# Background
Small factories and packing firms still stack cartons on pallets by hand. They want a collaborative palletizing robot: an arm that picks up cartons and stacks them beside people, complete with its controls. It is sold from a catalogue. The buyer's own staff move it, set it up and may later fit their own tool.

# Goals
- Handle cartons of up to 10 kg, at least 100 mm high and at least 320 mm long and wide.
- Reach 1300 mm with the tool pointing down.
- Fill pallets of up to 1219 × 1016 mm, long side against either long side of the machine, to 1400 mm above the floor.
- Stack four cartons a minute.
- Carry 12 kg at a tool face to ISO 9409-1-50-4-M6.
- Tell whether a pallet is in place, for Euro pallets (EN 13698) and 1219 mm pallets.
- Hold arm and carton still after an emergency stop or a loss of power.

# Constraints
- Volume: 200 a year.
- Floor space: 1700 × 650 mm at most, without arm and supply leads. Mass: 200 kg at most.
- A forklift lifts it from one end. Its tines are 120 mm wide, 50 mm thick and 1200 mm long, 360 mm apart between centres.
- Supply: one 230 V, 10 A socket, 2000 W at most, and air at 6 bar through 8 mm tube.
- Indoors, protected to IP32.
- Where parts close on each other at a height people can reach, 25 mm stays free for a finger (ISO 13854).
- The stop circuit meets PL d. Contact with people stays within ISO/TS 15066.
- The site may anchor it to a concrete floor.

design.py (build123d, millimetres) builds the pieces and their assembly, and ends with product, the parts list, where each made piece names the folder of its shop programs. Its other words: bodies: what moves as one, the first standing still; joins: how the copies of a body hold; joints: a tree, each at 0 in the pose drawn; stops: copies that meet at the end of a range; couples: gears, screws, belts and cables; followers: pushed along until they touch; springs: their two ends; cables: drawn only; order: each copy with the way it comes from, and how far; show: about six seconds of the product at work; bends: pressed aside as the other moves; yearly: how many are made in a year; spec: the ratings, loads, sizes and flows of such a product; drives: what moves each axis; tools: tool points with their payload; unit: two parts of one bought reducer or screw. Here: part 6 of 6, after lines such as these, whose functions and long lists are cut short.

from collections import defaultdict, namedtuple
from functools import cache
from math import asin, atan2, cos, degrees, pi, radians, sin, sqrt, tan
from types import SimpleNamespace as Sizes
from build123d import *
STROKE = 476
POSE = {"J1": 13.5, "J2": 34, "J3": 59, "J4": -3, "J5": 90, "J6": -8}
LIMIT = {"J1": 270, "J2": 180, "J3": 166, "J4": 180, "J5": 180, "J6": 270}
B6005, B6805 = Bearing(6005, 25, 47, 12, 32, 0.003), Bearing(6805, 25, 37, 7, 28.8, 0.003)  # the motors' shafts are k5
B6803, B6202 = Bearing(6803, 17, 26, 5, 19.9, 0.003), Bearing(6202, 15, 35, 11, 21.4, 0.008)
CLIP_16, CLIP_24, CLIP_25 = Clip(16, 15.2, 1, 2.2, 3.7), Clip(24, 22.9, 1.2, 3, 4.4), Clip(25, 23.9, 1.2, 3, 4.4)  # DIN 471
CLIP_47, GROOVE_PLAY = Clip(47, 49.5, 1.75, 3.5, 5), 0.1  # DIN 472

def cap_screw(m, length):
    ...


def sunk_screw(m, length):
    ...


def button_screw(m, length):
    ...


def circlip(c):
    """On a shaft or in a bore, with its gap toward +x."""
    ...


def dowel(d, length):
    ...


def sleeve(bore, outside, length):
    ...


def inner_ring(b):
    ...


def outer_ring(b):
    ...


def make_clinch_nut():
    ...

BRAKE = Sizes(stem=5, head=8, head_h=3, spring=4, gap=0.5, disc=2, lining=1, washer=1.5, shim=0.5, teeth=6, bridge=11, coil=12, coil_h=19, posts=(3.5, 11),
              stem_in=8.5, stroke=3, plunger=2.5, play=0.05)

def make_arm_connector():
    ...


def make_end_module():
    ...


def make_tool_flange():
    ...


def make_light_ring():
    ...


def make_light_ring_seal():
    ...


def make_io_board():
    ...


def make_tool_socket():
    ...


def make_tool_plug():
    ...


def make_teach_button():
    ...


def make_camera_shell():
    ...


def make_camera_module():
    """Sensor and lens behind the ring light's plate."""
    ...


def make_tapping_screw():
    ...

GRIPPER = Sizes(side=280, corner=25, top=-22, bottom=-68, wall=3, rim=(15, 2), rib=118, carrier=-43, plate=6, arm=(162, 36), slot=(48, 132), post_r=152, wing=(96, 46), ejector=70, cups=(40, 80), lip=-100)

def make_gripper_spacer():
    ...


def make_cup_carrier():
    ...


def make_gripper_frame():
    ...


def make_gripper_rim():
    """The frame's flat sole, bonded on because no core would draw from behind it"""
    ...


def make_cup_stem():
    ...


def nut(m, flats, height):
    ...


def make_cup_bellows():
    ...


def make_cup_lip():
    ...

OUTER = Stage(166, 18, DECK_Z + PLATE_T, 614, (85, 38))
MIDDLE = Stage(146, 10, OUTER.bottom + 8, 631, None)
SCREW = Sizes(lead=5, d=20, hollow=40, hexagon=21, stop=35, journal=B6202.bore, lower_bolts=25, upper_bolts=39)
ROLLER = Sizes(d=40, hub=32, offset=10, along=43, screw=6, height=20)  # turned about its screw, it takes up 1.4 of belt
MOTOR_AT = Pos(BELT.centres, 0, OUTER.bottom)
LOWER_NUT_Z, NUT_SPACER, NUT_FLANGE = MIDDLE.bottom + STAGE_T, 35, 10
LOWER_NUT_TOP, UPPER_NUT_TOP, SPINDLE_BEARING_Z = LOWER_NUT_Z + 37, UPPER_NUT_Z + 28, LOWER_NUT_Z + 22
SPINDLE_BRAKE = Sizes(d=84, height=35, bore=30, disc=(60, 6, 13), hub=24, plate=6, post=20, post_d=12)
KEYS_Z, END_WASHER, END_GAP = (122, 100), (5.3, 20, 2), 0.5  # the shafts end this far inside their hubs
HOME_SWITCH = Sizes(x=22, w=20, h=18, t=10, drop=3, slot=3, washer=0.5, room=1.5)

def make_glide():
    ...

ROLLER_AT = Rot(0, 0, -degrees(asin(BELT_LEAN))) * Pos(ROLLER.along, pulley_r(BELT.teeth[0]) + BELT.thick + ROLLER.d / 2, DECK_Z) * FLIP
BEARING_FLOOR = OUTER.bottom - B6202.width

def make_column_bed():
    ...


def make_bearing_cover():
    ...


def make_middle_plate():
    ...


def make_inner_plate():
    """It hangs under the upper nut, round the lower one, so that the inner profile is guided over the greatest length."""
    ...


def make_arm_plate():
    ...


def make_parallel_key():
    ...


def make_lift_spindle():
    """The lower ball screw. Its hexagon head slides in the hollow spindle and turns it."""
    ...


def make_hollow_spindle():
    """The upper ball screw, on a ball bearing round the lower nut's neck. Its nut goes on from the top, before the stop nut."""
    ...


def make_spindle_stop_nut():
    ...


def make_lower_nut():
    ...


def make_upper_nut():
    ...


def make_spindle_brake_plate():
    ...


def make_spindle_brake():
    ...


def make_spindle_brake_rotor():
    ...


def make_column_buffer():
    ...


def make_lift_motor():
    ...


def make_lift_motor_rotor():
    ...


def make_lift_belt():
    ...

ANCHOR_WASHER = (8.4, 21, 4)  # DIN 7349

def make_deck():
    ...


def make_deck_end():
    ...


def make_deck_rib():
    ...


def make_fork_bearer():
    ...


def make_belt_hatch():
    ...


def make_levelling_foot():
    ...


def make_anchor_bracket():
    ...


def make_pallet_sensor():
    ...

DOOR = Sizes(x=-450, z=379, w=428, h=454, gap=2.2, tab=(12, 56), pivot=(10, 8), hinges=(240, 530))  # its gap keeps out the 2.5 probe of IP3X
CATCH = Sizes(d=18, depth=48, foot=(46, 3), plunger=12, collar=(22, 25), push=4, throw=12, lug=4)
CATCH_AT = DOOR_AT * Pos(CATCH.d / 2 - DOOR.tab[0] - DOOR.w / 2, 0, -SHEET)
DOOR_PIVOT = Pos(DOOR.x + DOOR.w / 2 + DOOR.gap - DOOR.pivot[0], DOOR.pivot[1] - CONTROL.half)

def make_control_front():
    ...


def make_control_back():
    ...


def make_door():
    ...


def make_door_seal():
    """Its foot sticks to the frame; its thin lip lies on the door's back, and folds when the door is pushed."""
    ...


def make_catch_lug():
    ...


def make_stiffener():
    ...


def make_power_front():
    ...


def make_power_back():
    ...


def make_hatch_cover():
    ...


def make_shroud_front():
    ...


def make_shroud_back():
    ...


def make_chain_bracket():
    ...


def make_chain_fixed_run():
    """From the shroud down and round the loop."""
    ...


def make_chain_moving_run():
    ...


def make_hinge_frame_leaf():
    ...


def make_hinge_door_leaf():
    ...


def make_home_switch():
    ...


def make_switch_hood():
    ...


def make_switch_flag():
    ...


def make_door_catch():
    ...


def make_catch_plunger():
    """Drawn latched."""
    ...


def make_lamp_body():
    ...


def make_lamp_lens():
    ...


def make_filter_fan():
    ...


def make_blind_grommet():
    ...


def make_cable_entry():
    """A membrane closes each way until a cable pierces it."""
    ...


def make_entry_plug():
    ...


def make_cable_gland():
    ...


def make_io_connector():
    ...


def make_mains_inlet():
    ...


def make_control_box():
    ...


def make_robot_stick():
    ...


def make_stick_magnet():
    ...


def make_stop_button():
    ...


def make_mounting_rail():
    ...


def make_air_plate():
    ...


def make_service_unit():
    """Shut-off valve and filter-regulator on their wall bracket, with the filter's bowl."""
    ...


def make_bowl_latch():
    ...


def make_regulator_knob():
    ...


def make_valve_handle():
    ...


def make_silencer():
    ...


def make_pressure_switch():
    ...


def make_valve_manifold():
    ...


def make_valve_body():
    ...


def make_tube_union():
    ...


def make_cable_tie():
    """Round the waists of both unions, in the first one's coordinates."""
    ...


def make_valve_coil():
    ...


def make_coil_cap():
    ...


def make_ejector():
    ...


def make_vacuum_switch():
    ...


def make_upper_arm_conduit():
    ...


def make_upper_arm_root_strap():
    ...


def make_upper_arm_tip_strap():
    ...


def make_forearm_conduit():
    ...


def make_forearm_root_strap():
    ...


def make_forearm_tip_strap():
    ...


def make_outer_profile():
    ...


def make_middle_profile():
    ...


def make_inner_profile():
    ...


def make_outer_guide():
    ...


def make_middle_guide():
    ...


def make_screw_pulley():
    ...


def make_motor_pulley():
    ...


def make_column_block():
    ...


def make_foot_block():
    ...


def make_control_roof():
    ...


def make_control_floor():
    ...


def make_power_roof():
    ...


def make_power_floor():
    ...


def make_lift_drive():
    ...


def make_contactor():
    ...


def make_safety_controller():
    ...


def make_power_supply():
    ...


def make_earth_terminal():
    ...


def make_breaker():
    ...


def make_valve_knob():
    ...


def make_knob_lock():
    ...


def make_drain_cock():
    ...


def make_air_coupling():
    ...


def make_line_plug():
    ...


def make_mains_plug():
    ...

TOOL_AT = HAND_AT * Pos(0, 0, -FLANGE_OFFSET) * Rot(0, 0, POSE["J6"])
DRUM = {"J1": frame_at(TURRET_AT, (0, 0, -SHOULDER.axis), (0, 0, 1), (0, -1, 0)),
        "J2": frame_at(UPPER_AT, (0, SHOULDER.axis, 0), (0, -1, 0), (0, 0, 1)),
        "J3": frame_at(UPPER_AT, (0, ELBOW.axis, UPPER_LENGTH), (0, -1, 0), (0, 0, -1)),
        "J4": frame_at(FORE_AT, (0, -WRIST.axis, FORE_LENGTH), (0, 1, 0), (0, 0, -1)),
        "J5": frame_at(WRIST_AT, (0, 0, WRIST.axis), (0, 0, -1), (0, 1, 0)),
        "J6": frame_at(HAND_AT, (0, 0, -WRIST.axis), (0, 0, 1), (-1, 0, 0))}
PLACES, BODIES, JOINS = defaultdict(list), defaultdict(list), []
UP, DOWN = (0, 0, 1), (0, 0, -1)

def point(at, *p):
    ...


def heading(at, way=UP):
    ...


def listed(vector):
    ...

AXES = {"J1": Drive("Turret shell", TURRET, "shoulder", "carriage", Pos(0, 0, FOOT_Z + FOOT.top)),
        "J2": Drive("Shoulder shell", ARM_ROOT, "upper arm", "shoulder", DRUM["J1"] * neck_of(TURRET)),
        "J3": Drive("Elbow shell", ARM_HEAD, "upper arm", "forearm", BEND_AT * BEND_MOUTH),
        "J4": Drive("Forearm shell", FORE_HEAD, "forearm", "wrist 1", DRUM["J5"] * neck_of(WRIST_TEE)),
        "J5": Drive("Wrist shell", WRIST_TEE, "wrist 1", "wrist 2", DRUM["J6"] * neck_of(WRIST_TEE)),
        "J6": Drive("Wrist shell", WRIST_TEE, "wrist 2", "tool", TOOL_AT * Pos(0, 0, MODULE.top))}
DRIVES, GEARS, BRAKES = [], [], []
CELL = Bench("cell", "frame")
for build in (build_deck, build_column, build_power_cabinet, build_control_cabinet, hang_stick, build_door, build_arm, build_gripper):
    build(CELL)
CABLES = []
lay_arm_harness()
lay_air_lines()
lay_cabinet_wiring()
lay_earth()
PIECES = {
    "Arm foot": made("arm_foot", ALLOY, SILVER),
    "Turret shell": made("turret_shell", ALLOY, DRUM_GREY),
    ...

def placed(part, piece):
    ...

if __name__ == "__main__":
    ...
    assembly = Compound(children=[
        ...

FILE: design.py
        *placed(make_arm_connector(), "Arm connector"),  # Arm connector
        *placed(make_end_module(), "End module"),  # End module
        *placed(make_tool_flange(), "Tool flange"),  # Tool flange
        *placed(make_light_ring(), "Light ring"),  # Light ring
        *placed(make_light_ring_seal(), "Light ring seal"),  # Light ring seal
        *placed(make_io_board(), "IO board"),  # IO board
        *placed(make_tool_socket(), "Tool socket"),  # Tool socket
        *placed(make_tool_plug(), "Tool plug"),  # Tool plug
        *placed(make_teach_button(), "Teach button"),  # Teach button
        *placed(make_camera_shell(), "Camera shell"),  # Camera shell
        *placed(make_camera_module(), "Camera module"),  # Camera module
        *placed(make_tapping_screw(), "Tapping screw"),  # Tapping screw
        *placed(make_gripper_spacer(), "Gripper spacer"),  # Gripper spacer
        *placed(make_cup_carrier(), "Cup carrier"),  # Cup carrier
        *placed(make_gripper_frame(), "Gripper frame"),  # Gripper frame
        *placed(make_gripper_rim(), "Gripper rim"),  # Gripper rim
        *placed(make_cup_stem(), "Cup stem"),  # Cup stem
        *placed(make_cup_bellows(), "Cup bellows"),  # Cup bellows
        *placed(make_cup_lip(), "Cup lip"),  # Cup lip
        *placed(nut(10, 16, 5), "Lock nut M10"),  # Lock nut M10
        *placed(make_ejector(), "Ejector"),  # Ejector
        *placed(make_vacuum_switch(), "Vacuum switch"),  # Vacuum switch
        *placed(make_upper_arm_conduit(), "Upper arm conduit"),  # Upper arm conduit
        *placed(make_upper_arm_root_strap(), "Upper arm root strap"),  # Upper arm root strap
        *placed(make_upper_arm_tip_strap(), "Upper arm tip strap"),  # Upper arm tip strap
        *placed(make_forearm_conduit(), "Forearm conduit"),  # Forearm conduit
        *placed(make_forearm_root_strap(), "Forearm root strap"),  # Forearm root strap
        *placed(make_forearm_tip_strap(), "Forearm tip strap"),  # Forearm tip strap
        *placed(make_outer_profile(), "Outer profile"),  # Outer profile
        *placed(make_middle_profile(), "Middle profile"),  # Middle profile
        *placed(make_inner_profile(), "Inner profile"),  # Inner profile
        *placed(make_outer_guide(), "Outer guide"),  # Outer guide
        *placed(make_middle_guide(), "Middle guide"),  # Middle guide
        *placed(make_glide(), "Glide"),  # Glide
        *placed(make_column_bed(), "Column bed"),  # Column bed
        *placed(make_middle_plate(), "Middle plate"),  # Middle plate
        *placed(make_inner_plate(), "Inner plate"),  # Inner plate
        *placed(make_arm_plate(), "Arm plate"),  # Arm plate
        *placed(make_lift_spindle(), "Lift spindle"),  # Lift spindle
        *placed(make_lower_nut(), "Lower nut"),  # Lower nut
        *placed(make_hollow_spindle(), "Hollow spindle"),  # Hollow spindle
        *placed(make_upper_nut(), "Upper nut"),  # Upper nut
        *placed(make_spindle_stop_nut(), "Spindle stop nut"),  # Spindle stop nut
        *placed(inner_ring(B6005), "Spindle bearing inner ring"),  # Spindle bearing inner ring
        *placed(outer_ring(B6005), "Spindle bearing outer ring"),  # Spindle bearing outer ring
        *placed(circlip(CLIP_25), "Spindle neck circlip"),  # Spindle neck circlip
        *placed(circlip(CLIP_47), "Spindle bore circlip"),  # Spindle bore circlip
        *placed(sleeve(6.4, 12, NUT_SPACER), "Nut spacer"),  # Nut spacer
        *placed(make_bearing_cover(), "Bearing cover"),  # Bearing cover
        *placed(make_spindle_brake(), "Spindle brake"),  # Spindle brake
        *placed(make_spindle_brake_rotor(), "Spindle brake rotor"),  # Spindle brake rotor
        *placed(make_spindle_brake_plate(), "Spindle brake plate"),  # Spindle brake plate
        *placed(sleeve(6.4, SPINDLE_BRAKE.post_d, SPINDLE_BRAKE.post), "Brake post"),  # Brake post
        *placed(make_parallel_key(), "Parallel key"),  # Parallel key
        *placed(sleeve(*END_WASHER), "End washer"),  # End washer
        *placed(make_lift_motor(), "Lift motor"),  # Lift motor
        *placed(make_lift_motor_rotor(), "Lift motor rotor"),  # Lift motor rotor
        *placed(make_screw_pulley(), "Screw pulley"),  # Screw pulley
        *placed(make_motor_pulley(), "Motor pulley"),  # Motor pulley
        *placed(make_lift_belt(), "Lift belt"),  # Lift belt
        *placed(make_column_buffer(), "Column buffer"),  # Column buffer
        *placed(make_home_switch(), "Home switch"),  # Home switch
        *placed(make_switch_hood(), "Switch hood"),  # Switch hood
        *placed(make_switch_flag(), "Switch flag"),  # Switch flag
        *placed(make_shroud_front(), "Shroud front"),  # Shroud front
        *placed(make_shroud_back(), "Shroud back"),  # Shroud back
        *placed(make_chain_bracket(), "Chain bracket"),  # Chain bracket
        *placed(make_chain_fixed_run(), "Chain fixed run"),  # Chain fixed run
        *placed(make_chain_moving_run(), "Chain moving run"),  # Chain moving run
        *placed(make_deck(), "Deck"),  # Deck
        *placed(make_deck_end(), "Deck end"),  # Deck end
        *placed(make_deck_rib(), "Deck rib"),  # Deck rib
        *placed(make_fork_bearer(), "Fork bearer"),  # Fork bearer
        *placed(make_belt_hatch(), "Belt hatch"),  # Belt hatch
        *placed(make_column_block(), "Column block"),  # Column block
        *placed(make_foot_block(), "Foot block"),  # Foot block
        *placed(make_levelling_foot(), "Levelling foot"),  # Levelling foot
        *placed(nut(12, 18, 6), "Lock nut M12"),  # Lock nut M12
        *placed(make_anchor_bracket(), "Anchor bracket"),  # Anchor bracket
        *placed(sleeve(*ANCHOR_WASHER), "Anchor washer"),  # Anchor washer
        *placed(make_pallet_sensor(), "Pallet sensor"),  # Pallet sensor
        *placed(make_control_front(), "Control front"),  # Control front
        *placed(make_control_back(), "Control back"),  # Control back
        *placed(make_control_roof(), "Control roof"),  # Control roof
        *placed(make_control_floor(), "Control floor"),  # Control floor
        *placed(make_power_front(), "Power front"),  # Power front
        *placed(make_power_back(), "Power back"),  # Power back
        *placed(make_power_roof(), "Power roof"),  # Power roof
        *placed(make_power_floor(), "Power floor"),  # Power floor
        *placed(make_door(), "Door"),  # Door
        *placed(make_stiffener(), "Stiffener"),  # Stiffener
        *placed(make_hatch_cover(), "Hatch cover"),  # Hatch cover
        *placed(make_hinge_frame_leaf(), "Hinge frame leaf"),  # Hinge frame leaf
        *placed(make_hinge_door_leaf(), "Hinge door leaf"),  # Hinge door leaf
        *placed(make_door_catch(), "Door catch"),  # Door catch
        *placed(make_catch_plunger(), "Catch plunger"),  # Catch plunger
        *placed(make_catch_lug(), "Catch lug"),  # Catch lug
        *placed(make_door_seal(), "Door seal"),  # Door seal
        *placed(make_lamp_body(), "Lamp body"),  # Lamp body
        *placed(make_lamp_lens(), "Lamp lens"),  # Lamp lens
        *placed(make_lamp_lens(), "Green lamp lens"),  # Green lamp lens
        *placed(make_filter_fan(), "Filter fan"),  # Filter fan
        *placed(make_blind_grommet(), "Blind grommet"),  # Blind grommet
        *placed(make_cable_entry(), "Cable entry"),  # Cable entry
        *placed(make_entry_plug(), "Entry plug"),  # Entry plug
        *placed(make_cable_gland(), "Cable gland"),  # Cable gland
        *placed(nut(16, 22, 5), "Gland nut"),  # Gland nut
        *placed(make_io_connector(), "IO connector"),  # IO connector
        *placed(make_mains_inlet(), "Mains inlet"),  # Mains inlet
        *placed(make_control_box(), "Control box"),  # Control box
        *placed(make_robot_stick(), "Robot stick"),  # Robot stick
        *placed(make_stop_button(), "Stop button"),  # Stop button
        *placed(make_stick_magnet(), "Stick magnet"),  # Stick magnet
        *placed(make_mounting_rail(), "Mounting rail"),  # Mounting rail
        *placed(make_lift_drive(), "Lift drive"),  # Lift drive
        *placed(make_contactor(), "Contactor"),  # Contactor
        *placed(make_safety_controller(), "Safety controller"),  # Safety controller
        *placed(make_power_supply(), "Power supply"),  # Power supply
        *placed(make_earth_terminal(), "Earth terminal"),  # Earth terminal
        *placed(make_breaker(), "Breaker"),  # Breaker
        *placed(make_air_plate(), "Air plate"),  # Air plate
        *placed(make_service_unit(), "Service unit"),  # Service unit
        *placed(make_valve_knob(), "Valve knob"),  # Valve knob
        *placed(make_valve_handle(), "Valve handle"),  # Valve handle
        *placed(make_regulator_knob(), "Regulator knob"),  # Regulator knob
        *placed(make_knob_lock(), "Knob lock"),  # Knob lock
        *placed(make_silencer(), "Silencer"),  # Silencer
        *placed(make_drain_cock(), "Drain cock"),  # Drain cock
        *placed(make_bowl_latch(), "Bowl latch"),  # Bowl latch
        *placed(make_pressure_switch(), "Pressure switch"),  # Pressure switch
        *placed(make_valve_manifold(), "Valve manifold"),  # Valve manifold
        *placed(make_valve_body(), "Valve body"),  # Valve body
        *placed(make_valve_coil(), "Valve coil"),  # Valve coil
        *placed(make_coil_cap(), "Coil cap"),  # Coil cap
        *placed(make_tube_union(), "Tube union"),  # Tube union
        *placed(make_cable_tie(), "Cable tie"),  # Cable tie
        *placed(make_air_coupling(), "Air coupling"),  # Air coupling
        *placed(make_line_plug(), "Line plug"),  # Line plug
        *placed(make_mains_plug(), "Mains plug"),  # Mains plug
        *placed(make_clinch_nut(), "Clinch nut M4"),  # Clinch nut M4
        *placed(sleeve(3.2, 7, HOME_SWITCH.washer), "Washer M3"),  # Washer M3
        *placed(dowel(3, 8), "Dowel 3x8"),  # Dowel 3x8
        *placed(dowel(6, 12), "Dowel 6x12"),  # Dowel 6x12
        *placed(dowel(6, 16), "Dowel 6x16"),  # Dowel 6x16
        *placed(button_screw(4, 8), "Button screw M4x8"),  # Button screw M4x8
        *placed(button_screw(4, 10), "Button screw M4x10"),  # Button screw M4x10
        *placed(button_screw(5, 8), "Button screw M5x8"),  # Button screw M5x8
        *placed(cap_screw(2.5, 16), "Cap screw M2.5x16"),  # Cap screw M2.5x16
        *placed(cap_screw(3, 6), "Cap screw M3x6"),  # Cap screw M3x6
        *placed(cap_screw(3, 10), "Cap screw M3x10"),  # Cap screw M3x10
        *placed(cap_screw(3, 12), "Cap screw M3x12"),  # Cap screw M3x12
        *placed(cap_screw(3, 16), "Cap screw M3x16"),  # Cap screw M3x16
        *placed(cap_screw(3, 20), "Cap screw M3x20"),  # Cap screw M3x20
        *placed(cap_screw(4, 6), "Cap screw M4x6"),  # Cap screw M4x6
        *placed(cap_screw(4, 12), "Cap screw M4x12"),  # Cap screw M4x12
        *placed(cap_screw(4, 16), "Cap screw M4x16"),  # Cap screw M4x16
        *placed(cap_screw(4, 25), "Cap screw M4x25"),  # Cap screw M4x25
        *placed(cap_screw(4, 40), "Cap screw M4x40"),  # Cap screw M4x40
        *placed(cap_screw(5, 12), "Cap screw M5x12"),  # Cap screw M5x12
        *placed(cap_screw(5, 16), "Cap screw M5x16"),  # Cap screw M5x16
        *placed(cap_screw(5, 20), "Cap screw M5x20"),  # Cap screw M5x20
        *placed(cap_screw(5, 30), "Cap screw M5x30"),  # Cap screw M5x30
        *placed(cap_screw(6, 10), "Cap screw M6x10"),  # Cap screw M6x10
        *placed(cap_screw(6, 12), "Cap screw M6x12"),  # Cap screw M6x12
        *placed(cap_screw(6, 16), "Cap screw M6x16"),  # Cap screw M6x16
        *placed(cap_screw(6, 30), "Cap screw M6x30"),  # Cap screw M6x30
        *placed(cap_screw(6, 35), "Cap screw M6x35"),  # Cap screw M6x35
        *placed(cap_screw(6, 40), "Cap screw M6x40"),  # Cap screw M6x40
        *placed(cap_screw(6, 55), "Cap screw M6x55"),  # Cap screw M6x55
        *placed(cap_screw(6, 60), "Cap screw M6x60"),  # Cap screw M6x60
        *placed(cap_screw(8, 16), "Cap screw M8x16"),  # Cap screw M8x16
        *placed(cap_screw(8, 20), "Cap screw M8x20"),  # Cap screw M8x20
        *placed(cap_screw(10, 35), "Cap screw M10x35"),  # Cap screw M10x35
        *placed(cap_screw(10, 45), "Cap screw M10x45"),  # Cap screw M10x45
        *placed(sunk_screw(3, 10), "Countersunk screw M3x10"),  # Countersunk screw M3x10
        *placed(sunk_screw(4, 8), "Countersunk screw M4x8"),  # Countersunk screw M4x8
        *placed(sunk_screw(4, 12), "Countersunk screw M4x12"),  # Countersunk screw M4x12
        *placed(sunk_screw(4, 16), "Countersunk screw M4x16"),  # Countersunk screw M4x16
        *placed(sunk_screw(5, 20), "Countersunk screw M5x20"),  # Countersunk screw M5x20
        *placed(sunk_screw(8, 30), "Countersunk screw M8x30"),  # Countersunk screw M8x30
        *placed(sunk_screw(8, 35), "Countersunk screw M8x35"),  # Countersunk screw M8x35
    ])


def hinge(name, base, moves, at, **words):
    return {"name": name, "type": "hinge", "on": base, "moves": moves, "at": listed(at.position), "axis": listed(heading(at)), **words}


def brake_slide(b, part, z, **words):
    return {"name": f"{b.axis} {part}", "type": "slide", "on": b.drum, "moves": f"{b.axis} {part}", "at": listed(point(b.at, 0, 0, z)),
            "axis": listed(heading(b.at)), "range": [0, BRAKE.stroke], **words}


LINKS = ["carriage", "shoulder", "upper arm", "forearm", "wrist 1", "wrist 2", "tool"]
SENSE = {"J1": 1, "J2": -1, "J3": -1, "J4": 1, "J5": -1, "J6": 1}  # of the pose's angles, about each drum's z
DOOR_OPEN = round(2 * degrees(atan2(*DOOR.pivot)), 1)
DOOR_PUSHED = -round(degrees(CATCH.push / (DOOR_PIVOT.position.X - CATCH_AT.position.X + CATCH.d / 2)), 2)

product = {
    "name": "Collaborative palletizing robot",
    "yearly": 200,
    "pieces": PIECES,
    "bodies": dict(BODIES),
    "joins": JOINS,
    "joints": [
        {"name": "lift stage", "type": "slide", "on": "frame", "moves": "middle stage", "at": [0, 0, OUTER.top], "axis": UP, "range": [0, STROKE / 2]},
        {"name": "lift", "type": "slide", "on": "frame", "moves": "carriage", "at": [0, 0, MIDDLE.top], "axis": UP, "range": [0, STROKE]},
        hinge("lower screw", "frame", "lower screw", Pos(0, 0, BEARING_FLOOR + B6202.width / 2)),
        hinge("upper screw", "middle stage", "upper screw", Pos(0, 0, LOWER_NUT_TOP)),
        hinge("lift rotor", "frame", "lift rotor", MOTOR_AT),
        hinge("tension roller", "frame", "tension roller", ROLLER_AT * Pos(0, 0, ROLLER.height / 2)),  # the belt's back turns it
        # The arm's ranges are the controller's. Safety-rated zones, still to be worked out, must keep the links off each other and off the cabinets.
        *(hinge(axis, LINKS[k], LINKS[k + 1], DRUM[axis], range=[end * LIMIT[axis] - SENSE[axis] * POSE[axis] for end in (-1, 1)]) for k, axis in enumerate(AXES)),
        *(hinge(f"{axis} rotor", drive.drum, f"{axis} rotor", DRUM[axis] * Pos(0, 0, drive.housing.joint.stack)) for axis, drive in AXES.items()),
        *(brake_slide(b, "plunger", BRAKE.bridge + 5, holds_by=[b.solenoid, b.plunger]) for b in BRAKES),  # held by the coil's current
        *(brake_slide(b, "brake pin", -3) for b in BRAKES),
        hinge("door", "frame", "door", DOOR_PIVOT * Pos(0, 0, DOOR.z), range=[DOOR_PUSHED, DOOR_OPEN]),
        {"name": "catch", "type": "slide", "on": "frame", "moves": "catch plunger", "at": listed(point(CATCH_AT, 0, 0, -CATCH.collar[0])),
         "axis": listed(heading(CATCH_AT)), "range": [-CATCH.push, CATCH.throw]},
    ],
    "stops": [
        {"joint": "lift", "at": 0, "between": ["Middle plate-1", "Column buffer-1"]},
        {"joint": "lift", "at": STROKE, "between": ["Upper nut-1", "Spindle stop nut-1"]},
        *({"joint": "catch", "at": end, "between": ["Catch plunger-1", "Door catch-1"]} for end in (-CATCH.push, CATCH.throw)),
        {"joint": "door", "at": DOOR_PUSHED, "between": ["Door-1", "Door catch-1"]},
        {"joint": "door", "at": DOOR_OPEN, "between": ["Door-1", "Control front-1"]},  # the check rope takes the force
        *({"joint": f"{b.axis} plunger", "at": end, "between": [b.plunger, b.solenoid]} for b in BRAKES for end in (0, BRAKE.stroke)),
    ],
    "followers": [*({"joint": f"{b.axis} brake pin", "between": [b.pin, b.plunger], "toward": 1} for b in BRAKES),
                  {"joint": "catch", "between": ["Catch plunger-1", "Door-1"], "toward": 1}],
    "bends": [[f"Door seal-{k}", "Door-1"] for k in (1, 2)],
    "springs": [{"copy": b.spring, "from": [b.drum, listed(b.at.position)], "to": [f"{b.axis} brake pin", listed(point(b.at, 0, 0, BRAKE.spring))]} for b in BRAKES],
    "couples": [  # listed from the carriage back to the motor, which is what drives
        {"follows": "upper screw", "drive": "lift", "ratio": -180 / SCREW.lead, "between": ["Hollow spindle-1", "Upper nut-1"], "unit": True},
        {"follows": "lower screw", "drive": "upper screw", "ratio": 1, "between": ["Lift spindle-1", "Hollow spindle-1"], "unit": True},
        {"follows": "lift stage", "drive": "lower screw", "ratio": -SCREW.lead / 360, "between": ["Lower nut-1", "Lift spindle-1"], "unit": True},
        {"follows": "lift rotor", "drive": "lower screw", "between": ["Motor pulley-1", "Screw pulley-1"], "belt": "Lift belt-1"},
        *GEARS,
    ],
    # Lift: 1.27 N m x 3 on 10 mm a turn gives 2000 N at 85 %; 2700 rpm give 150 mm/s.
    # Weight and the greased pads' drag, at a friction of 0.15 with the arm stretched over a corner, take 1240 N of it; run dry, at 0.25, 1690 N.
    # Arm: 3.6, 1.5 and 0.5 N m x 100 give 288, 120 and 40 N m at 80 %; the gears bear 281, 140 and 51 N m on average, and 433, 204 and 70 at peak.
    # Stretched out level with full load, J2 and J3 hold 95 % of rated; the controller then limits the tool's acceleration to 2.5 m/s2.
    "drives": [{"joint": "lift", "by": ["Lift motor-1", "Lift motor rotor-1"], "rated": 1500, "peak": 3000, "speed": 150, "brake": True}, *DRIVES],
    "tools": [{"on": "Cup carrier-1", "at": listed(point(TOOL_AT, 0, 0, GRIPPER.lip)), "payload_kg": 10}],  # 12 kg at the flange, less the gripper
    # Mains, 230 V 10 A, three cores: plug > inlet with switch and fuse > breaker > control box, 24 V supply, and contactor > lift drive.
    # Earth: inlet > earth terminal > control box, 24 V supply, lift drive, the power cabinet's stud, and the control cabinet's lug > door.
    # Hatch and deck are bonded by toothed washers.
    # Lift motor and its brake, 2.8 A, 8.5 A peak: from the lift drive by the orange cable; its encoder by the thick green one.
    # Spindle brake, 24 V 0.8 A: from the safety controller by a grey cable. It holds 2500 N, and sets at each stop and when the drive feels the belt's load go.
    # The control box commands the lift drive by the blue cable under the deck.
    # 48 V, 15 A, 30 A peak: control box > arm cable in the chain > foot connector > red and black cores from board to board,
    # 4 mm2 to J3, and behind that board's 15 A fuse 1.5 mm2 on to J6 and the I/O board. The blue cable beside them carries the bus.
    # A drive takes from the rail only the power that its motor gives and loses; the control box plans each move within 30 A, and trips above it.
    # Each joint's motor (20, 13 and 4.5 A peak): its board's bridge, by three orange leads.
    # Its brake, 0.67 A for 0.1 s and then 0.13 A, 1.3 W: the board's switch, which chops the 48 V at 20 kHz and 20 %, by two leads.
    # Its encoders, optical at the motor and magnetic at the output, are chips under the board, on 3.3 V from the board's own converter.
    # 24 V 2 A in the hand, from the I/O board: light ring, buttons, camera and M8 sockets (1.5 A in all) by plugged grey leads.
    # Each M8 socket has two inputs and two protected 0.5 A outputs; both channels of the vacuum switch reach one by a black cable.
    # Video: camera > its grey lead > I/O board > violet shielded pair, unbroken through all joints > foot connector > arm cable > control box.
    # 24 V 2 A from the control box: lamps, fan and pallet sensors by grey leads, the lift's home switch through the chain,
    # and by a grey cable to the I/O connector > valve coils, pressure switch and conveyor signals.
    # 24 V 5 A from the supply: safety controller > contactor coil, lift drive's logic, both lift brakes, and I/O connector > outside guards.
    # Stop button on the robot stick > control box, which halts all axes and then drops the 48 V, and > yellow cable > safety controller,
    # which opens the contactor and the lift drive's torque-off input. All brakes then set; the valves stay put, so the cups keep their carton while air is present.
    # Further stop buttons, at the site's conveyor and ways in, join the same chain at the I/O connector.
    # Air, 6 bar: coupling > shut-off valve > filter-regulator > two valves > two tubes > two ejectors > four cups and a sensor port each.
    "cables": CABLES,
    "order": CELL.steps,
    "show": [
        {"move": {"J2": -6, "J3": -12, "J4": -18}, "seconds": 1},
        {"move": {"lift": 260, "J2": 10, "J3": -5, "J4": 5}, "seconds": 1.8},
        {"move": {"J1": 110, "J5": 12, "J6": -90}, "seconds": 1.4},
        {"move": {"J2": -14, "J3": -16, "J4": -30, "J5": 0}, "seconds": 1},
        {"move": {"lift": 0, "J1": 0, "J2": 0, "J3": 0, "J4": 0, "J6": 0}, "seconds": 1.8},
    ],
    "spec": {"grams": 175000, "volts": 230, "watts": 2000, "ip": 32, "mates": [["Tool flange-1", "PCD 50"]]},
}
